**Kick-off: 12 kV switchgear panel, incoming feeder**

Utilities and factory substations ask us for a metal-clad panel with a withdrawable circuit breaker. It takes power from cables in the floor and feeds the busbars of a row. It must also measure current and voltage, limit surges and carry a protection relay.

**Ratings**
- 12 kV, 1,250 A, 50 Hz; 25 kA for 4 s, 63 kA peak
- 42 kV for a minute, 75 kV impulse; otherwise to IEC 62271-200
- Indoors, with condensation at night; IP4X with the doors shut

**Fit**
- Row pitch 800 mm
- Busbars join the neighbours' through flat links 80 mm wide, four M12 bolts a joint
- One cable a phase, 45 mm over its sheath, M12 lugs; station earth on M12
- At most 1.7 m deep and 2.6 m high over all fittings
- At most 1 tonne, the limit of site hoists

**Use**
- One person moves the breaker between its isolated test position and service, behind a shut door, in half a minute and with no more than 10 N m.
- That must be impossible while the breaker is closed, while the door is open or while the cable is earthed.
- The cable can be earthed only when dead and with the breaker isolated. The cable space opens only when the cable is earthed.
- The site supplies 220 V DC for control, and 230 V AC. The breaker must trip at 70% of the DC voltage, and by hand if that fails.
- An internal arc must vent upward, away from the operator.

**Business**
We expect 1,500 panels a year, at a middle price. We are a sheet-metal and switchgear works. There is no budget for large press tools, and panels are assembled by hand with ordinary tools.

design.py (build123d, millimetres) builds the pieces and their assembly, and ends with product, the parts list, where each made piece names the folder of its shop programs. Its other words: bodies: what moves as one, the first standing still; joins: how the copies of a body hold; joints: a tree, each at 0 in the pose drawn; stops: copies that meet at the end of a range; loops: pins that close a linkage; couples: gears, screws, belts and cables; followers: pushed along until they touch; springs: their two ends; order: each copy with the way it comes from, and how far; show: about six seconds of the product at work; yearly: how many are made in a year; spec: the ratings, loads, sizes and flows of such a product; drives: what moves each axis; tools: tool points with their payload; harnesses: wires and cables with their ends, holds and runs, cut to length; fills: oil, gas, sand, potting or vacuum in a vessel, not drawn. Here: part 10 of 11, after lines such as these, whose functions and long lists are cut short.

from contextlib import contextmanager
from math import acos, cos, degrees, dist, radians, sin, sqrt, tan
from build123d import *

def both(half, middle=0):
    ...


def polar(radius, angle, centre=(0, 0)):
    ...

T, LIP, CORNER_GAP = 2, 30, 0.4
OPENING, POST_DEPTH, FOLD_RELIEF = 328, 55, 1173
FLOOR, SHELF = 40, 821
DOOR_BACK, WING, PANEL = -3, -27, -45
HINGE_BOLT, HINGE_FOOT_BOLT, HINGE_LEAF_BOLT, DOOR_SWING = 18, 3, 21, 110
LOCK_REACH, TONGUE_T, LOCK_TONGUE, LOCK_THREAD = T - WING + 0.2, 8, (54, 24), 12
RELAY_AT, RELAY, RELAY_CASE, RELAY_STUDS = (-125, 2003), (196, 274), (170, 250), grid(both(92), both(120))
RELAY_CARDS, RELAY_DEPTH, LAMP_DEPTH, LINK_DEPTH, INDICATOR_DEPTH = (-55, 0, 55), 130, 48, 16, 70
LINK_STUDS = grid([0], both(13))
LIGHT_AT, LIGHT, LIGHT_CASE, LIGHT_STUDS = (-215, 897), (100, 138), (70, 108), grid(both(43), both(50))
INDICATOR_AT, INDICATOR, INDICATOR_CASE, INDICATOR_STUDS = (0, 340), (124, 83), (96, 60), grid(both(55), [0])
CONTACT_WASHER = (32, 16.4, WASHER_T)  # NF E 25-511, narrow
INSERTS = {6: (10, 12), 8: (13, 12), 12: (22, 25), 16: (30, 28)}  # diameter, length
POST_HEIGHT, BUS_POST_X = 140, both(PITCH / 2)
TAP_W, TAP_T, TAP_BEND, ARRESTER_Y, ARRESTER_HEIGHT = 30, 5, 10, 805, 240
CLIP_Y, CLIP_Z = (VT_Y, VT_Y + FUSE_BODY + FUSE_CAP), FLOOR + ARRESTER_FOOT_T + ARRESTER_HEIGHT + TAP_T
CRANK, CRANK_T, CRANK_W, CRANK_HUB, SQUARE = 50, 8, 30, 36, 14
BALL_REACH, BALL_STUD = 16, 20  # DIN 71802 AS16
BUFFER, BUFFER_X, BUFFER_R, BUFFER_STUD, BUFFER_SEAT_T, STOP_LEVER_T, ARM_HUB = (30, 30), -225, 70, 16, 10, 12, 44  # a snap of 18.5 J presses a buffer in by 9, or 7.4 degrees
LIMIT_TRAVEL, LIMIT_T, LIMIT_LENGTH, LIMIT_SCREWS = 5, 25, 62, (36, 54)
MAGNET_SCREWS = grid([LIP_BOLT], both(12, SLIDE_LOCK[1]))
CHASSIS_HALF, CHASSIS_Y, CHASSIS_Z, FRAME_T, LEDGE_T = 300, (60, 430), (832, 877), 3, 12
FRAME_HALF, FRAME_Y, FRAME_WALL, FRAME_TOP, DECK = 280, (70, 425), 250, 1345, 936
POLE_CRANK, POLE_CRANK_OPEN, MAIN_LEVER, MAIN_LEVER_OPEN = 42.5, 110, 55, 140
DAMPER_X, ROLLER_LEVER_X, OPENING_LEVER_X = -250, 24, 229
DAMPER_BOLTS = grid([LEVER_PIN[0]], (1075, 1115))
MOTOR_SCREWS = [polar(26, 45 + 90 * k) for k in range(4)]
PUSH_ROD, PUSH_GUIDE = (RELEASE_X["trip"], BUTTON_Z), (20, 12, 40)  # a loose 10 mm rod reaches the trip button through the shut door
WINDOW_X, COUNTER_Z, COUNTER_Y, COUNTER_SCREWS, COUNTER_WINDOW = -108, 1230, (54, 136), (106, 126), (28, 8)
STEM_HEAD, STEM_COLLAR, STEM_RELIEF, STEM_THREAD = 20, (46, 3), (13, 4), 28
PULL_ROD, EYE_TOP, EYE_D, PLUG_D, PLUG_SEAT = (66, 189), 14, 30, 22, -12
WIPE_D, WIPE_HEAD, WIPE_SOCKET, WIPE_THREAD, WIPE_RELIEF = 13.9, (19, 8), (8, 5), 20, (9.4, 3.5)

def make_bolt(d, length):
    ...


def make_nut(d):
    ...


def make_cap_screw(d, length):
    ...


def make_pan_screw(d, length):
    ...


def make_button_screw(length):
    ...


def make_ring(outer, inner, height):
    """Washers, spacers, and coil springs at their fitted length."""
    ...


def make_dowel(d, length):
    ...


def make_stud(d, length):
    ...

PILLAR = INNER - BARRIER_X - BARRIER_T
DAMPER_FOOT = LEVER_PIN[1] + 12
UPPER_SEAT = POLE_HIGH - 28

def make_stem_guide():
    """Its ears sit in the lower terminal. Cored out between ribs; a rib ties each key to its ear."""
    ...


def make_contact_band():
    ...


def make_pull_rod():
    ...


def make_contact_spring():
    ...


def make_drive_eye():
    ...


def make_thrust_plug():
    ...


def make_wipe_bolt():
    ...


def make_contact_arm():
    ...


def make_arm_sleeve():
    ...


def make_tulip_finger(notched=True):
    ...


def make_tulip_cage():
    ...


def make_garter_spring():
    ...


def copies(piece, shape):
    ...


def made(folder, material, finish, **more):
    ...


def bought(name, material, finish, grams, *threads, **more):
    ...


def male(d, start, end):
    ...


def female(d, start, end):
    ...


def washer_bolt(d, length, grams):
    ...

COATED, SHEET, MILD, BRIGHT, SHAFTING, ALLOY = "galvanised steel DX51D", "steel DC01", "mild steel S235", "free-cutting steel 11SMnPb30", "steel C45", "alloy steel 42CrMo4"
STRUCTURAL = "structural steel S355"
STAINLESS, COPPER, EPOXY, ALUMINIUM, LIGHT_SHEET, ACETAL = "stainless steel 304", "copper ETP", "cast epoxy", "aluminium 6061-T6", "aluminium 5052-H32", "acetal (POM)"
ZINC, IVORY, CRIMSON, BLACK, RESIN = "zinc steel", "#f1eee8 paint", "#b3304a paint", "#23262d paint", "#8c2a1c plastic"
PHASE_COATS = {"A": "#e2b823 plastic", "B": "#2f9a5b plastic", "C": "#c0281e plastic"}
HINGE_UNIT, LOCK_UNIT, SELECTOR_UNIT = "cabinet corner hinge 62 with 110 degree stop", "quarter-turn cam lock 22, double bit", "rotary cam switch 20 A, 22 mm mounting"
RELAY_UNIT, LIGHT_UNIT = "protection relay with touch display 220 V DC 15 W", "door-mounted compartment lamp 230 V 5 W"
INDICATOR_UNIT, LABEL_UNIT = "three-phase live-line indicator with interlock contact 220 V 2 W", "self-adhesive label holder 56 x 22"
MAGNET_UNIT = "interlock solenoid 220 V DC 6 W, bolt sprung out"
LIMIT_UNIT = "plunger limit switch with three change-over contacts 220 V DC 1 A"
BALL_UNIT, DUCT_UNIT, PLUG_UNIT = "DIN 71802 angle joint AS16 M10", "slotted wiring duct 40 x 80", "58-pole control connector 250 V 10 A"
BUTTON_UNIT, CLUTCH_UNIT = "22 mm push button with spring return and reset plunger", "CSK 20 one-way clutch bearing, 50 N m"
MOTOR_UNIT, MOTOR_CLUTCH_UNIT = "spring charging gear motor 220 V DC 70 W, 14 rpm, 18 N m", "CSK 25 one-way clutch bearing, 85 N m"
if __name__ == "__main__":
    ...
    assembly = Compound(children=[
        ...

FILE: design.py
        *copies("Stem guide", make_stem_guide()),  # Stem guide
        *copies("Contact band", make_contact_band()),  # Contact band
        *copies("Stem stud", make_stud(12, 40)),  # Stem stud
        *copies("Pull rod", make_pull_rod()),  # Pull rod
        *copies("Contact spring", make_contact_spring()),  # Contact spring
        *copies("Drive eye", make_drive_eye()),  # Drive eye
        *copies("Thrust plug", make_thrust_plug()),  # Thrust plug
        *copies("Wipe bolt", make_wipe_bolt()),  # Wipe bolt
        *copies("Contact arm", make_contact_arm()),  # Contact arm
        *copies("Arm sleeve", make_arm_sleeve()),  # Arm sleeve
        *copies("Tulip finger", make_tulip_finger()),  # Tulip finger
        *copies("Tulip cage", make_tulip_cage()),  # Tulip cage
        *copies("Garter spring", make_garter_spring()),  # Garter spring
        *copies("Bolt M5x10", make_bolt(5, 10)),  # Bolt M5x10
        *copies("Bolt M5x12", make_bolt(5, 12)),  # Bolt M5x12
        *copies("Bolt M6x8", make_bolt(6, 8)),  # Bolt M6x8
        *copies("Bolt M6x10", make_bolt(6, 10)),  # Bolt M6x10
        *copies("Bolt M6x12", make_bolt(6, 12)),  # Bolt M6x12
        *copies("Bolt M6x16", make_bolt(6, 16)),  # Bolt M6x16
        *copies("Bolt M8x12", make_bolt(8, 12)),  # Bolt M8x12
        *copies("Bolt M8x16", make_bolt(8, 16)),  # Bolt M8x16
        *copies("Bolt M8x20", make_bolt(8, 20)),  # Bolt M8x20
        *copies("Bolt M8x40", make_bolt(8, 40)),  # Bolt M8x40
        *copies("Bolt M8x60", make_bolt(8, 60)),  # Bolt M8x60
        *copies("Bolt M10x20", make_bolt(10, 20)),  # Bolt M10x20
        *copies("Bolt M12x16", make_bolt(12, 16)),  # Bolt M12x16
        *copies("Bolt M12x20", make_bolt(12, 20)),  # Bolt M12x20
        *copies("Bolt M16x25", make_bolt(16, 25)),  # Bolt M16x25
        *copies("Button screw M6x8", make_button_screw(8)),  # Button screw M6x8
        *copies("Button screw M6x12", make_button_screw(12)),  # Button screw M6x12
        *copies("Button screw M6x16", make_button_screw(16)),  # Button screw M6x16
        *copies("Cap screw M16x45", make_cap_screw(16, 45)),  # Cap screw M16x45
        *copies("Cap screw M16x55", make_cap_screw(16, 55)),  # Cap screw M16x55
        *copies("Contact washer", make_ring(*CONTACT_WASHER)),  # Contact washer
        *copies("Dowel 4x40", make_dowel(4, 40)),  # Dowel 4x40
        *copies("Dowel 5x32", make_dowel(5, 32)),  # Dowel 5x32
        *copies("Dowel 5x36", make_dowel(5, 36)),  # Dowel 5x36
        *copies("Dowel 6x10", make_dowel(6, 10)),  # Dowel 6x10
        *copies("Dowel 6x28", make_dowel(6, 28)),  # Dowel 6x28
        *copies("Dowel 6x36", make_dowel(6, 36)),  # Dowel 6x36
        *copies("Dowel 8x28", make_dowel(8, 28)),  # Dowel 8x28
        *copies("Dowel 8x32", make_dowel(8, 32)),  # Dowel 8x32
        *copies("Dowel 10x20", make_dowel(10, 20)),  # Dowel 10x20
        *copies("Nut M4", make_nut(4)),  # Nut M4
        *copies("Nut M5", make_nut(5)),  # Nut M5
        *copies("Nut M6", make_nut(6)),  # Nut M6
        *copies("Nut M8", make_nut(8)),  # Nut M8
        *copies("Nut M10", make_nut(10)),  # Nut M10
        *copies("Pan screw M3x6", make_pan_screw(3, 6)),  # Pan screw M3x6
        *copies("Pan screw M4x6", make_pan_screw(4, 6)),  # Pan screw M4x6
        *copies("Pan screw M4x12", make_pan_screw(4, 12)),  # Pan screw M4x12
        *copies("Pan screw M5x8", make_pan_screw(5, 8)),  # Pan screw M5x8
        *copies("Pan screw M5x10", make_pan_screw(5, 10)),  # Pan screw M5x10
        *copies("Pan screw M5x16", make_pan_screw(5, 16)),  # Pan screw M5x16
    ])

product = {
    "name": "Metal-clad switchgear panel 12 kV 1250 A",
    "yearly": 1500,
    "pieces": {
        "Rivet nut M8": bought("thin-head rivet nut M8", MILD, ZINC, 5, female(8, [0, 0, 0], [0, 0, -12])),
        "Long rivet nut": bought("thin-head rivet nut M8 for 3 mm sheet", MILD, ZINC, 5, female(8, [0, 0, 0], [0, 0, -12])),
        "Standoff M6x12": {"bought": "STANDOFF M6x12"},
        "Standoff M6x6": {"bought": "STANDOFF M6x6"},
        "Rivet 6": {"bought": "RIVET 6x4"},
        "Sheet screw": bought("ISO 1479 hexagon tapping screw ST 8 x 16", "bolt steel 23MnB4", ZINC, 12, {**male(8, [0, 0, 0], [0, 0, -16]), "pitch": -2.1}),
        "Long sheet screw": bought("ISO 1479 hexagon tapping screw ST 8 x 25", "bolt steel 23MnB4", ZINC, 15, {**male(8, [0, 0, 0], [0, 0, -25]), "pitch": -2.1}),
        "Earth bar screw": bought("ISO 1479 hexagon tapping screw ST 8 x 45", "bolt steel 23MnB4", ZINC, 21, {**male(8, [0, 0, 0], [0, 0, -45]), "pitch": -2.1}),
        "Countersunk screw": {"bought": "ISO10642 M8x20"},
        "Countersunk screw M6x12": {"bought": "ISO10642 M6x12"},
        "Tapping screw": {"bought": "TAPPING 4.2x9.5"},
        "Washer bolt M6x20": washer_bolt(6, 20, 9),
        "Washer bolt M8x20": washer_bolt(8, 20, 21),
        "Lug bolt M8x20": washer_bolt(8, 20, 17),
        "Lug bolt M8x40": washer_bolt(8, 40, 25),
        "Washer bolt M12x30": washer_bolt(12, 30, 48),
        "Washer bolt M12x35": washer_bolt(12, 35, 52),
        "Washer bolt M12x40": washer_bolt(12, 40, 56),
        "Washer bolt M12x50": washer_bolt(12, 50, 64),
        "Washer bolt M12x60": washer_bolt(12, 60, 72),
        "Washer nut M12": bought("hexagon nut M12 with captive conical spring washer", "bolt steel 23MnB4", ZINC, 22, female(12, [0, 0, 0], [0, 0, 13])),
        "E-clip 6": {"bought": "DIN6799 6"},
        "Link pin": made("link_pin", BRIGHT, ZINC),
        "Long pin": made("long_pin", BRIGHT, ZINC),
        "Front wall left": made("front_wall_left", COATED, ZINC),
        "Front wall right": made("front_wall_right", COATED, ZINC),
        "Rear wall left": made("rear_wall_left", COATED, ZINC),
        "Rear wall right": made("rear_wall_right", COATED, ZINC),
        "Front floor": made("front_floor", COATED, ZINC),
        "Rear floor": made("rear_floor", COATED, ZINC),
        "Gland plate": made("gland_plate", STAINLESS, "stainless steel"),
        "Cable grommet": bought("conical cable grommet 60", "rubber EPDM", "black rubber", 35),
        "Cleat rail": made("cleat_rail", COATED, ZINC),
        "Cable cleat": bought("single-core cable cleat 36 to 52", "PA6-GF30 V0", "black plastic", 180),
        "Shelf": made("shelf", COATED, ZINC),
        "Instrument floor": made("instrument_floor", COATED, ZINC),
        "Instrument ceiling": made("instrument_ceiling", COATED, ZINC),
        "Instrument back": made("instrument_back", COATED, ZINC),
        "Contact plate": made("contact_plate", LIGHT_SHEET, "aluminium"),
        "Upper partition": made("upper_partition", COATED, ZINC),
        "Busbar partition": made("busbar_partition", COATED, ZINC),
        "Cross beam": made("cross_beam", COATED, ZINC),
        "Trunking": made("trunking", COATED, ZINC),
        "Top plate": made("top_plate", COATED, ZINC),
        "Roof": made("roof", COATED, ZINC),
        "Breaker flap": made("breaker_flap", COATED, ZINC),
        "Busbar flap": made("busbar_flap", COATED, ZINC),
        "Cable flap": made("cable_flap", COATED, ZINC),
        "Duct lid": made("duct_lid", COATED, ZINC),
        "Lifting block": made("lifting_block", MILD, ZINC),
        "Eye bolt": bought("DIN 580 eye bolt M16", MILD, ZINC, 280, male(16, [0, 0, 0], [0, 0, -27])),
        "Nylon bolt": bought("nylon hexagon bolt M8 x 16", "PA6", "white plastic", 2, male(8, [0, 0, 0], [0, 0, -16])),
        "Long nylon bolt": bought("nylon hexagon bolt M8 x 25", "PA6", "white plastic", 2.5, male(8, [0, 0, 0], [0, 0, -25])),
        "Nylon screw": bought("nylon pan head screw M4 x 10", "PA6", "white plastic", 0.3, male(4, [0, 0, 0], [0, 0, -10])),
        "End cover left": made("end_cover_left", SHEET, IVORY),
        "End cover right": made("end_cover_right", SHEET, IVORY),
        "Rear upper cover": made("rear_upper_cover", SHEET, IVORY),
        "Rear lower cover": made("rear_lower_cover", SHEET, IVORY),
        "Cover sleeve": bought("weld-on steel spacer 25 x 9 x 25", MILD, IVORY, 84),
        "Post left": made("post_left", SHEET, IVORY),
        "Post right": made("post_right", SHEET, IVORY),
        "Post pad": made("post_pad", MILD, IVORY),
        "Sill": made("sill", SHEET, IVORY),
        "Crossbar": made("crossbar", SHEET, IVORY),
        "Transom": made("transom", SHEET, IVORY),
        "Top rail": made("top_rail", SHEET, IVORY),
        "Trolley socket": made("trolley_socket", MILD, "blackened steel"),
        "Bonding plate": made("bonding_plate", "brass C260", "brass"),
        "Header": made("header", SHEET, CRIMSON),
        "Header end left": made("header_end_left", SHEET, CRIMSON),
        "Header end right": made("header_end_right", SHEET, CRIMSON),
        "Upper door": made("upper_door", SHEET, IVORY),
        "Middle door": made("middle_door", SHEET, IVORY),
        "Lower door": made("lower_door", SHEET, IVORY),
        "Door cap": made("door_cap", SHEET, IVORY),
        "Pane": made("pane", "PC", "clear"),
        "Pane seat": made("pane_seat", SHEET, IVORY),
        "Pane frame": made("pane_frame", COATED, ZINC),
        "Flush stud": {"bought": "STUD M5x15"},
        "Hinge foot": bought(HINGE_UNIT, "zinc", BLACK, 110, *(female(5, [HINGE_FOOT_BOLT, -WING, z], [HINGE_FOOT_BOLT, -WING - 12, z]) for z in both(HINGE_BOLT))),
        "Hinge leaf": bought(HINGE_UNIT, "zinc", BLACK, 110, *(female(5, [HINGE_LEAF_BOLT, 0, z], [HINGE_LEAF_BOLT, -7.5, z]) for z in both(HINGE_BOLT))),
        "Lock body": bought(LOCK_UNIT, "zinc", BLACK, 40, male(22, [0, 0, 0], [0, 0, -18])),
        "Lock spindle": bought(LOCK_UNIT, "zinc", BLACK, 32, female(6, [0, 0, 0.2 - LOCK_REACH - TONGUE_T], [0, 0, LOCK_THREAD - LOCK_REACH])),
        "Lock key": bought(LOCK_UNIT, "zinc", BLACK, 30),
        "Lock tongue": made("lock_tongue", STRUCTURAL, ZINC),
        "Panel nut": bought("panel nut M22 x 1.5", "PA6-GF30", "black plastic", 2, female(22, [0, 0, 0], [0, 0, 5])),
        "Handle base": made("handle_base", "aluminium A356", BLACK),
        "Handle": made("handle", "aluminium A356", BLACK),
        "Latch bar": made("latch_bar", MILD, ZINC),
        "Latch lug": made("latch_lug", MILD, IVORY),
        "Door keeper": made("door_keeper", MILD, IVORY),
        "Door catch": made("door_catch", MILD, IVORY),
        "Relay case": bought(RELAY_UNIT, "PC-ABS V0", "#9da39f plastic", 3200, *(male(4, [u, v, 0], [u, v, -10]) for u, v in RELAY_STUDS)),
        "Relay fascia": bought(RELAY_UNIT, "PC-ABS V0", "#4f5866 plastic", 40),
        "Relay screen": bought(RELAY_UNIT, "glass", "#858894 plastic", 150),
        "Lamp green": bought("22 mm LED pilot lamp, green, 220 V 1 W", "PC", "#10a583 plastic", 25, male(22, [0, 0, 0], [0, 0, -20])),
        "Lamp white": bought("22 mm LED pilot lamp, white, 220 V 1 W", "PC", "white plastic", 25, male(22, [0, 0, 0], [0, 0, -20])),
        "Lamp red": bought("22 mm LED pilot lamp, red, 220 V 1 W", "PC", "#d8456b plastic", 25, male(22, [0, 0, 0], [0, 0, -20])),
        "Label holder": bought(LABEL_UNIT, "ABS", "#3a3a40 plastic", 3),
        "Label card": bought(LABEL_UNIT, "PVC", "#f7e967 plastic", 0.7),
        "Trip link": bought("panel disconnecting link 380 V 10 A", "PC V0", "#f4eee6 plastic", 25, *(male(4, [u, v, -2], [u, v, -LINK_DEPTH]) for u, v in LINK_STUDS)),
        "Link nut": bought("insulating nut M4", "PA6", "white plastic", 1, female(4, [0, 0, 0], [0, 0, 6])),
        "Selector frame": bought(SELECTOR_UNIT, "PA6 V0", "#3a3a40 plastic", 20, male(22, [0, 0, 0], [0, 0, -9])),
        "Selector dial": bought(SELECTOR_UNIT, "PC", "#eceef2 plastic", 4),
        "Selector cells": bought(SELECTOR_UNIT, "PA6 V0", "#51606f plastic", 150),
        "Selector knob": bought(SELECTOR_UNIT, "PA6 V0", "#23262d plastic", 10),
        "Selector knob white": bought(SELECTOR_UNIT, "PA6 V0", "white plastic", 10),
        "Title plate": made("title_plate", "acrylic", "#cc3f60 plastic"),
        "Warning plate": made("warning_plate", "acrylic", "white plastic"),
        "Mimic plate": made("mimic_plate", "acrylic", "white plastic"),
        "Racking port": made("racking_port", ACETAL, "#23262d plastic"),
        "Light case": bought(LIGHT_UNIT, "PC V0", "white plastic", 220, *(male(4, [u, v, 0], [u, v, -10]) for u, v in LIGHT_STUDS)),
        "Light fascia": bought(LIGHT_UNIT, "PC V0", "#262b38 plastic", 20),
        "Light knob": bought(LIGHT_UNIT, "zinc", "chrome", 15),
        "Release bracket": made("release_bracket", SHEET, "#4a4d5a paint"),
        "Indicator case": bought(INDICATOR_UNIT, "ABS V0", "white plastic", 260, *(male(4, [u, v, 0], [u, v, -10]) for u, v in INDICATOR_STUDS)),
        "Indicator fascia": bought(INDICATOR_UNIT, "PC", "#383d48 plastic", 12),
        "Indicator lens yellow": bought(INDICATOR_UNIT, "PC", "#e8c850 plastic", 0.5),
        "Indicator lens green": bought(INDICATOR_UNIT, "PC", "#4fb59c plastic", 0.5),
        "Indicator lens red": bought(INDICATOR_UNIT, "PC", "#e0527f plastic", 0.5),
        "Stay lug": made("stay_lug", SHEET, IVORY),
        "Door stay": made("door_stay", SHEET, ZINC),
        "Port slide": made("port_slide", SHEET, IVORY),
        "Lock magnet": bought(MAGNET_UNIT, MILD, ZINC, 210, *(female(5, [OPENING + T, y, z], [OPENING + T + 8, y, z]) for y, z in MAGNET_SCREWS)),
        "Magnet bolt": bought(MAGNET_UNIT, BRIGHT, "steel", 8),
        "Slide pin": made("slide_pin", BRIGHT, ZINC),
        "Rod plug": bought("knurled steel screw plug M12 x 20, head 24 x 12", MILD, ZINC, 58, male(12, [0, 0, 0], [0, 0, -20])),
        "Rod guide": bought("weld-on threaded sleeve M12, 20 x 40", MILD, IVORY, 66, female(12, [0, 0, 0], [0, 0, PUSH_GUIDE[2]])),
        "Contact box": made("contact_box", EPOXY, RESIN),
        "Fixed contact": made("fixed_contact", COPPER, "silver"),
        "Bushing plate": made("bushing_plate", "GPO-3 laminate", "#b8362b plastic"),
        "Blanking plate": made("blanking_plate", COATED, ZINC),
        "Busbar beam": made("busbar_beam", MILD, ZINC),
        "Busbar bushing": made("busbar_bushing", EPOXY, RESIN),
        "Post insulator": made("post_insulator", EPOXY, RESIN),
        "Insert M6": bought("knurled cast-in insert M6 x 12", "brass C360", "brass", 5, female(6, [0, 0, 0], [0, 0, INSERTS[6][1]])),
        "Insert M8": bought("knurled cast-in insert M8 x 12", "brass C360", "brass", 8, female(8, [0, 0, 0], [0, 0, INSERTS[8][1]])),
        "Insert M12": bought("knurled cast-in insert M12 x 25", "brass C360", "brass", 56, female(12, [0, 0, 0], [0, 0, INSERTS[12][1]])),
        "Insert M16": bought("knurled cast-in insert M16 x 28", "brass C360", "brass", 120, female(16, [0, 0, 0], [0, 0, INSERTS[16][1]])),
        "Branch A": made("branch_a", COPPER, PHASE_COATS["A"]),
        "Branch B": made("branch_b", COPPER, PHASE_COATS["B"]),
        "Branch C": made("branch_c", COPPER, PHASE_COATS["C"]),
        "Main bar A": made("main_bar_a", COPPER, PHASE_COATS["A"]),
        "Main bar B": made("main_bar_b", COPPER, PHASE_COATS["B"]),
        "Main bar C": made("main_bar_c", COPPER, PHASE_COATS["C"]),
        "Lower branch": made("lower_branch", COPPER, "black plastic"),
        "Cable bar": made("cable_bar", COPPER, "black plastic"),
        "Cable terminal": made("cable_terminal", COPPER, "copper"),
        "Tap bar": made("tap_bar", COPPER, "black plastic"),
        "Earth bar": made("earth_bar", COPPER, "copper"),
        "Earth bar spacer": bought("spacer sleeve 20 x 9 x 25", "brass C360", "brass", 53),
        "CT primary": made("ct_primary", COPPER, "copper"),
        "CT core": made("ct_core", "grain-oriented electrical steel", "steel"),
        "CT winding": made("ct_winding", "copper winding", "copper"),
        "CT body": made("ct_body", EPOXY, RESIN),
        "CT base": made("ct_base", MILD, ZINC),
        "Voltage sensor": bought("capacitive sensing insulator 12 kV, 140 high", EPOXY, RESIN, 900, female(12, [0, 0, 0], [0, 0, 25]), female(12, [0, 0, POST_HEIGHT], [0, 0, POST_HEIGHT - 25])),
        "Voltage transformer": bought("single-pole cast resin voltage transformer 10 kV / 100 V 50 VA", EPOXY, RESIN, 24000, female(6, [0, 0, CLIP_Z - FLOOR], [0, 0, CLIP_Z - FLOOR - 18])),
        "Arrester": bought("zinc oxide surge arrester 17 kV 5 kA", "silicone HTV", "#8d9296 plastic", 1500, female(10, [0, 0, 0], [0, 0, 20]), female(10, [0, 0, ARRESTER_HEIGHT], [0, 0, ARRESTER_HEIGHT - 20])),
        "Arrester foot": made("arrester_foot", COATED, ZINC),
        "Fuse": bought("HV fuse 192, 12 kV 2 A", "porcelain", "white plastic", 1100),
        "Fuse clip": bought("HV fuse clip 45", "phosphor bronze", "silver", 32, flexible=True),
        "Switch frame": made("switch_frame", MILD, ZINC),
        "Switch cheek": made("switch_cheek", MILD, ZINC),
        "Toggle cheek": made("toggle_cheek", MILD, ZINC),
        "Switch shaft": made("switch_shaft", STRUCTURAL, ZINC),
        "Switch spacer": made("switch_spacer", BRIGHT, ZINC),
        "Blade arm": made("blade_arm", MILD, ZINC),
        "Stop lever": made("stop_lever", MILD, ZINC),
        "Stop buffer": bought("polyurethane stop buffer 30 x 30, 90 Shore A, steel striking cap, stud M8 x 16, 25 J", "rubber PU", "#c9a23a plastic", 50, male(8, [0, 0, 0], [0, 0, -BUFFER_STUD])),
        "Buffer seat": made("buffer_seat", MILD, ZINC),
        "Earthing blade": made("earthing_blade", COPPER, "copper"),
        "Star link": made("star_link", COPPER, "copper"),
        "Earthing contact": made("earthing_contact", COPPER, "silver"),
        "Blade spring": bought("disc spring stack 20 x 8.2 x 10, 350 N", "spring steel", "blackened steel", 14),
        "Blade sleeve": bought("brass spacer 14 x 8.4 x 7.7", "brass C360", "brass", 7),
        "Earthing crank": made("earthing_crank", MILD, ZINC, threads=[female(10, [CRANK, 0, 0], [CRANK, 0, CRANK_T])]),
        "Spring post": made("spring_post", BRIGHT, ZINC, threads=[male(10, [0, 0, 0], [0, 0, -CRANK_T])]),
        "Spring anchor": made("spring_anchor", BRIGHT, ZINC),
        "Toggle spring": made("toggle_spring", "spring steel", "blackened steel"),
        "Limit switch": bought(LIMIT_UNIT, "PA6-GF30 V0", "#2f5d9e plastic", 70, *(female(5, [x, 0, 0], [x, 0, 10]) for x in LIMIT_SCREWS)),
        "Limit plunger": bought(LIMIT_UNIT, STAINLESS, "stainless steel", 6),
        "Drive shaft": made("drive_shaft", SHAFTING, ZINC),
        "Drive nose": made("drive_nose", SHAFTING, ZINC),
        "Drive bracket": made("drive_bracket", MILD, ZINC),
        "Door flag": made("door_flag", MILD, ZINC),
        "Door claw": made("door_claw", STRUCTURAL, ZINC),
        "Claw bracket": made("claw_bracket", MILD, ZINC),
        "Truck flag": made("truck_flag", MILD, ZINC),
        "Truck bolt": made("truck_bolt", STRUCTURAL, ZINC),
        "Bolt guide": made("bolt_guide", MILD, ZINC),
        "Guide backing": made("guide_backing", MILD, ZINC),
        "Bush 20": bought("flanged bronze bush 20 x 24 x 10", "sintered bronze", "brass", 14),
        "Bush 25": bought("flanged bronze bush 25 x 29 x 10", "sintered bronze", "brass", 17),
        "Ball stud": bought(BALL_UNIT, SHAFTING, ZINC, 35, male(10, [0, 0, 0], [0, 0, -BALL_STUD])),
        "Ball socket": bought(BALL_UNIT, SHAFTING, ZINC, 70, female(10, [35, 0, 0], [18, 0, 0])),
        "Earthing rod": {"bought": "ROD M10x330"},
        "Phase barrier": made("phase_barrier", "GPO-3 laminate", "#b8362b plastic"),
        "Barrier pillar": bought("insulating pillar M8 x 95", "BMC", "#b8362b plastic", 70, female(8, [0, 0, 0], [0, 0, 18]), female(8, [0, 0, PILLAR], [0, 0, PILLAR - 18])),
        "Heater": bought("finned anti-condensation heater 230 V 100 W with thermostat and thermal fuse", "aluminium 6063-T6", "aluminium", 450),
        "Mounting plate": made("mounting_plate", COATED, ZINC),
        "DIN rail": bought("DIN rail 35 x 7.5, slotted", COATED, ZINC, 200),
        "Wire duct": bought(DUCT_UNIT, "PVC", "grey plastic", 215),
        "Wire duct lid": bought(DUCT_UNIT, "PVC", "grey plastic", 70),
        "Miniature breaker": bought("two-pole miniature circuit breaker 250 V 6 A with rail clip", "PA6 V0", "white plastic", 220),
        "VT breaker": bought("three-pole miniature circuit breaker 400 V 2 A with rail clip", "PA6 V0", "white plastic", 330),
        "Auxiliary relay": bought("auxiliary relay 220 V DC 2 W on a base with rail clip", "PC V0", "#44484f plastic", 90),
        "Heater controller": bought("temperature and humidity controller 230 V 3 W with rail clip", "ABS V0", "#c9ccce plastic", 200),
        "Terminal strip": bought("strip of 40 screw terminals 4 mm2, each with rail clip", "PA6 V0", "grey plastic", 380),
        "Bus block": bought("four-way control bus terminal block 660 V 40 A", "PA6 V0", "black plastic", 110),
        "Wiring grommet": bought("oval grommet 28 x 80", "rubber EPDM", "black rubber", 9),
        "Blind grommet": bought("oval membrane grommet 28 x 80", "rubber EPDM", "black rubber", 11),
        "Loom strip": made("loom_strip", SHEET, IVORY),
        "Control socket": bought(PLUG_UNIT, "PA6-GF30 V0", "#4d5a6b plastic", 250, *(female(5, [x, 0, 0], [x, 0, 10]) for x in both(57))),
        "Control plug": bought(PLUG_UNIT, "PA6-GF30 V0", "#4d5a6b plastic", 400),
        "Plug bracket": made("plug_bracket", MILD, ZINC),
        "Plug latch": made("plug_latch", MILD, ZINC),
        "Door hook": made("door_hook", MILD, ZINC),
        "Hook bracket": made("hook_bracket", MILD, ZINC),
        "Track": made("track", MILD, ZINC),
        "Rail guide left": made("rail_guide_left", MILD, ZINC),
        "Rail guide right": made("rail_guide_right", MILD, ZINC),
        "Earth strip": made("earth_strip", COPPER, "copper"),
        "Guide rod": made("guide_rod", STAINLESS, "stainless steel"),
        "Rod holder": made("rod_holder", ALUMINIUM, "aluminium"),
        "Rod socket": made("rod_socket", ALUMINIUM, "aluminium"),
        "Shutter slider": made("shutter_slider", ACETAL, "white plastic"),
        "Shutter spring": made("shutter_spring", "spring steel", ZINC),
        "Lower shutter": made("lower_shutter", SHEET, "#e2b823 paint"),
        "Upper shutter": made("upper_shutter", SHEET, "#c0281e paint"),
        "Padlock lug": made("padlock_lug", MILD, "#c0281e paint"),
        "Lower lever": made("lower_lever", MILD, ZINC),
        "Upper lever": made("upper_lever", MILD, ZINC),
        "Lever bracket": made("lever_bracket", MILD, ZINC),
        "Shutter roller": bought("stud track roller KR19", "bearing steel 100Cr6", "steel", 30, male(8, [0, 0, -10], [0, 0, -20])),
        "Roller spacer": bought("spacer sleeve 16 x 8.2 x 7", BRIGHT, ZINC, 8),
        "Shutter ramp left": made("shutter_ramp_left", MILD, ZINC),
        "Shutter ramp right": made("shutter_ramp_right", MILD, ZINC),
        "Ramp boss": made("ramp_boss", MILD, IVORY),
        "Chassis": made("chassis", MILD, ZINC),
        "Chassis ledge": made("chassis_ledge", MILD, ZINC),
        "Wheel": made("wheel", SHAFTING, ZINC),
        "Wheel axle": made("wheel_axle", "bolt steel 23MnB4", ZINC),
        "Front beam": made("front_beam", STRUCTURAL, ZINC),
        "Beam nose": made("beam_nose", MILD, ZINC),
        "Beam strap": made("beam_strap", STRUCTURAL, ZINC),
        "Beam block": made("beam_block", MILD, ZINC),
        "Beam bolt": made("beam_bolt", MILD, ZINC),
        "Beam grip": made("beam_grip", STAINLESS, "stainless steel"),
        "Beam spring": made("beam_spring", "spring steel", ZINC),
        "Beam plunger": made("beam_plunger", BRIGHT, ZINC),
        "Plunger spring": made("plunger_spring", "spring steel", "blackened steel"),
        "Screw bush": bought("bronze bush 20 x 26 x 30", "sintered bronze", "brass", 45),
        "Lead screw": made("lead_screw", SHAFTING, "blackened steel"),
        "Screw collar": made("screw_collar", BRIGHT, ZINC),
        "Pawl wheel": made("pawl_wheel", SHAFTING, ZINC),
        "Racking pawl": made("racking_pawl", SHAFTING, ZINC),
        "Pawl spring": made("pawl_spring", "spring steel", "blackened steel"),
        "Racking nut": made("racking_nut", "bronze CuSn12", "bronze"),
        "Earth shoe": made("earth_shoe", "phosphor bronze", "silver", flexible=True),
        "Breaker deck": made("breaker_deck", MILD, IVORY),
        "Deck rib": made("deck_rib", MILD, IVORY),
        "Saddle rib": made("saddle_rib", MILD, IVORY),
        "Breaker side left": made("breaker_side_left", MILD, IVORY),
        "Breaker side right": made("breaker_side_right", MILD, IVORY),
        "Breaker fascia": made("breaker_fascia", SHEET, "#6d6f72 paint"),
        "Breaker shield": made("breaker_shield", SHEET, IVORY),
        "Button bezel": bought(BUTTON_UNIT, "PA6 V0", "black plastic", 12, male(22, [0, 0, 0], [0, 0, -20])),
        "Trip button": bought(BUTTON_UNIT, "PA6 V0", "#c0281e plastic", 8),
        "Closing button": bought(BUTTON_UNIT, "PA6 V0", "#10a583 plastic", 8),
        "Mechanism cheek left": made("mechanism_cheek_left", MILD, ZINC),
        "Mechanism cheek right": made("mechanism_cheek_right", MILD, ZINC),
        "Bearing housing": made("bearing_housing", BRIGHT, "blackened steel"),
        "Backstop housing": made("backstop_housing", BRIGHT, "blackened steel"),
        "Bearing outer ring": {"bought": "BEARING 6004"},
        "Bearing inner ring": {"bought": "BEARING 6004"},
        "Main shaft": made("main_shaft", SHAFTING, "blackened steel"),
        "Shaft journal": made("shaft_journal", "bronze CuSn12", "bronze"),
        "Pole crank": made("pole_crank", SHAFTING, ZINC),
        "Main lever": made("main_lever", SHAFTING, ZINC, threads=[female(10, [*polar(MAIN_LEVER, MAIN_LEVER_OPEN), -CRANK_T / 2], [*polar(MAIN_LEVER, MAIN_LEVER_OPEN), CRANK_T / 2])]),
        "Roller lever": made("roller_lever", SHAFTING, ZINC),
        "Cam roller": bought("stud track roller KR26", "bearing steel 100Cr6", "steel", 55, male(10, [0, 0, 0], [0, 0, -CRANK_T])),
        "Crank roller": bought("stud track roller KR19, short stud", "bearing steel 100Cr6", "steel", 26, male(8, [0, 0, 0], [0, 0, -CRANK_T])),
        "Rocker": made("rocker", ALLOY, "steel"),
        "Rocker axle": made("rocker_axle", SHAFTING, "steel"),
        "Long spacer": made("long_spacer", MILD, ZINC),
        "Short spacer": made("short_spacer", MILD, ZINC),
        "Spring bar": made("spring_bar", SHAFTING, ZINC),
        "Closing spring": made("closing_spring", "spring steel", "blackened steel"),
        "Opening spring": made("opening_spring", "spring steel", "blackened steel"),
        "Cam shaft": made("cam_shaft", SHAFTING, "blackened steel"),
        "Spring crank": made("spring_crank", SHAFTING, ZINC),
        "Closing cam": made("closing_cam", ALLOY, "steel"),
        "Charging wheel": made("charging_wheel", ALLOY, "steel"),
        "Drive sleeve": made("drive_sleeve", ALLOY, "blackened steel"),
        "Charging pinion": made("charging_pinion", ALLOY, "steel"),
        "Clutch outer ring": bought(CLUTCH_UNIT, "bearing steel 100Cr6", "steel", 70),
        "Clutch inner ring": bought(CLUTCH_UNIT, "bearing steel 100Cr6", "steel", 40),
        "Motor clutch outer ring": bought(MOTOR_CLUTCH_UNIT, "bearing steel 100Cr6", "steel", 90),
        "Motor clutch inner ring": bought(MOTOR_CLUTCH_UNIT, "bearing steel 100Cr6", "steel", 50),
        "Charging lever": made("charging_lever", MILD, ZINC),
        "Crank pin": made("crank_pin", ALLOY, "blackened steel"),
        "Trip latch": made("trip_latch", ALLOY, "steel"),
        "Closing latch": made("closing_latch", ALLOY, "steel"),
        "Latch axle": made("latch_axle", ALLOY, "blackened steel"),
        "Circlip 16": bought("DIN 471 circlip 16", "spring steel", "blackened steel", 0.7, flexible=True),
        "Circlip 12": bought("DIN 471 circlip 12", "spring steel", "blackened steel", 0.5, flexible=True),
        "Latch spring": made("latch_spring", "spring steel", "blackened steel"),
        "Trip spring": made("trip_spring", "spring steel", "blackened steel"),
        "Coil yoke": made("coil_yoke", MILD, ZINC),
        "Coil bobbin": made("coil_bobbin", "PA6-GF30 V0", "black plastic"),
        "Coil winding": made("coil_winding", "copper winding", "copper"),
        "Coil core": made("coil_core", BRIGHT, ZINC),
        "Coil armature": made("coil_armature", BRIGHT, ZINC),
        "Coil striker": made("coil_striker", "brass C260", "brass"),
        "Charge flag": made("charge_flag", ACETAL, "#e2b823 plastic"),
        "Flag lever": made("flag_lever", SHAFTING, ZINC),
        "Flag pin": made("flag_pin", BRIGHT, ZINC),
        "Position flag": made("position_flag", SHEET, "#2f9a5b paint"),
        "Flag spacer": bought("spacer sleeve 16 x 8.2 x 5", "PA6", "white plastic", 1),
        "Counter": bought("impulse counter 220 V DC 2 W", "PC V0", "black plastic", 110, *(female(5, [0, y, 0], [-10, y, 0]) for y in COUNTER_SCREWS)),
        "Control board": made("control_board", "FR4", "green plastic"),
        "Standoff M3x10": {"bought": "STANDOFF M3x10"},
        "Lock bolt": made("lock_bolt", BRIGHT, ZINC),
        "Lock guide": made("lock_guide", MILD, IVORY),
        "Lock spring": made("lock_spring", "spring steel", "blackened steel"),
        "Feeler": made("feeler", STRUCTURAL, ZINC),
        "Feeler guide": made("feeler_guide", MILD, ZINC),
        "Position rail": made("position_rail", SHAFTING, ZINC),
        "Motor case": bought(MOTOR_UNIT, MILD, BLACK, 1900, *(female(5, [u, v, 0], [u, v, -10]) for u, v in MOTOR_SCREWS)),
        "Motor shaft": bought(MOTOR_UNIT, SHAFTING, "steel", 60),
        "Oil damper": bought("oil buffer 20 J", MILD, "blackened steel", 650, *(female(6, [FRAME_T - FRAME_HALF - DAMPER_X, 0, z - DAMPER_FOOT], [FRAME_T - FRAME_HALF - DAMPER_X + 12, 0, z - DAMPER_FOOT]) for _, z in DAMPER_BOLTS)),
        "Conduit gland": bought("conduit fitting M32", "PA6", "black plastic", 25, male(32, [0, 0, 0], [0, 0, -12])),
        "Gland nut": bought("lock nut M32 x 1.5", "PA6", "black plastic", 5, female(32, [0, 0, 0], [0, 0, 6])),
        "Bush 30": bought("flanged bronze bush 30 x 34 x 10", "sintered bronze", "brass", 20),
        "Pole": made("pole", EPOXY, RESIN),
        "Lower terminal": made("lower_terminal", COPPER, "silver"),
        "Upper terminal": made("upper_terminal", COPPER, "silver", threads=[female(16, [0, 0, UPPER_SEAT], [0, 0, UPPER_SEAT + 26])]),
        "Interrupter envelope": made("interrupter_envelope", "ceramic Al2O3", "white plastic"),
        "Interrupter cap": made("interrupter_cap", "nickel alloy Kovar", "stainless steel"),
        "Bellows flange": made("bellows_flange", "nickel alloy Kovar", "stainless steel"),
        "Vapour shield": made("vapour_shield", "copper OFHC", "copper"),
        "Bellows": made("bellows", "stainless steel 316L", "stainless steel"),
        "Contact disc": made("contact_disc", "copper-chromium contact", "copper"),
        "Fixed stem": made("fixed_stem", "copper OFHC", "copper", threads=[male(16, [0, 0, UPPER_SEAT + STEM_RELIEF[1]], [0, 0, UPPER_SEAT + 22])]),
        "Moving stem": made("moving_stem", "copper OFHC", "copper", threads=[female(12, [0, 0, PULL_ROD[1]], [0, 0, PULL_ROD[1] + 24])]),
        "Stem guide": made("stem_guide", "PPS-GF40", "#5a4630 plastic"),
        "Contact band": bought("louvred contact band 26 x 14 x 0.5, 800 A", "beryllium copper", "silver", 3, flexible=True),
        "Stem stud": {"bought": "ROD M12x40"},
        "Pull rod": made("pull_rod", EPOXY, RESIN),
        "Contact spring": made("contact_spring", "spring steel", "blackened steel"),
        "Drive eye": made("drive_eye", SHAFTING, ZINC),
        "Thrust plug": made("thrust_plug", ALLOY, "steel"),
        "Wipe bolt": made("wipe_bolt", "bolt steel 23MnB4", ZINC, threads=[male(12, [0, 0, PULL_ROD[0] + 3], [0, 0, PULL_ROD[0] + WIPE_THREAD])]),
        "Contact arm": made("contact_arm", COPPER, "silver"),

        "Arm sleeve": made("arm_sleeve", EPOXY, RESIN),
        "Tulip finger": made("tulip_finger", COPPER, "silver"),
        "Tulip cage": made("tulip_cage", STAINLESS, "stainless steel"),
        "Garter spring": bought("garter spring 70 x 5, non-magnetic", "stainless spring steel 301", "stainless steel", 14),
        "Bolt M5x10": {"bought": "ISO4017 M5x10"},
        "Bolt M5x12": {"bought": "ISO4017 M5x12"},
        "Bolt M6x8": {"bought": "ISO4017 M6x8"},
        "Bolt M6x10": {"bought": "ISO4017 M6x10"},
        "Bolt M6x12": {"bought": "ISO4017 M6x12"},
        "Bolt M6x16": {"bought": "ISO4017 M6x16"},
        "Bolt M8x12": {"bought": "ISO4017 M8x12"},
        "Bolt M8x16": {"bought": "ISO4017 M8x16"},
        "Bolt M8x20": {"bought": "ISO4017 M8x20"},
        "Bolt M8x40": {"bought": "ISO4017 M8x40"},
        "Bolt M8x60": {"bought": "ISO4017 M8x60"},
        "Bolt M10x20": {"bought": "ISO4017 M10x20"},
        "Bolt M12x16": {"bought": "ISO4017 M12x16"},
        "Bolt M12x20": {"bought": "ISO4017 M12x20"},
        "Bolt M16x25": {"bought": "ISO4017 M16x25"},
        "Button screw M6x8": {"bought": "ISO7380 M6x8"},
        "Button screw M6x12": {"bought": "ISO7380 M6x12"},
        "Button screw M6x16": {"bought": "ISO7380 M6x16"},
        "Cap screw M16x45": {"bought": "ISO4762 M16x45"},
        "Cap screw M16x55": {"bought": "ISO4762 M16x55"},
        "Contact washer": bought("conical spring washer 16 x 32 x 2.5, NF E 25-511", "spring steel", ZINC, 12),
        "Dowel 4x40": {"bought": "ISO2338 4x40"},
        "Dowel 5x32": {"bought": "ISO2338 5x32"},
        "Dowel 5x36": {"bought": "ISO2338 5x36"},
        "Dowel 6x10": {"bought": "ISO2338 6x10"},
        "Dowel 6x28": {"bought": "ISO2338 6x28"},
        "Dowel 6x36": {"bought": "ISO2338 6x36"},
        "Dowel 8x28": {"bought": "ISO2338 8x28"},
        "Dowel 8x32": {"bought": "ISO2338 8x32"},
        "Dowel 10x20": {"bought": "ISO2338 10x20"},
        "Nut M4": {"bought": "ISO4032 M4"},
        "Nut M5": {"bought": "ISO4032 M5"},
        "Nut M6": {"bought": "ISO4032 M6"},
        "Nut M8": {"bought": "ISO4032 M8"},
        "Nut M10": {"bought": "ISO4032 M10"},
        "Pan screw M3x6": {"bought": "ISO7045 M3x6"},
        "Pan screw M4x6": {"bought": "ISO7045 M4x6"},
        "Pan screw M4x12": {"bought": "ISO7045 M4x12"},
        "Pan screw M5x8": {"bought": "ISO7045 M5x8"},
        "Pan screw M5x10": {"bought": "ISO7045 M5x10"},
        "Pan screw M5x16": {"bought": "ISO7045 M5x16"},
    },
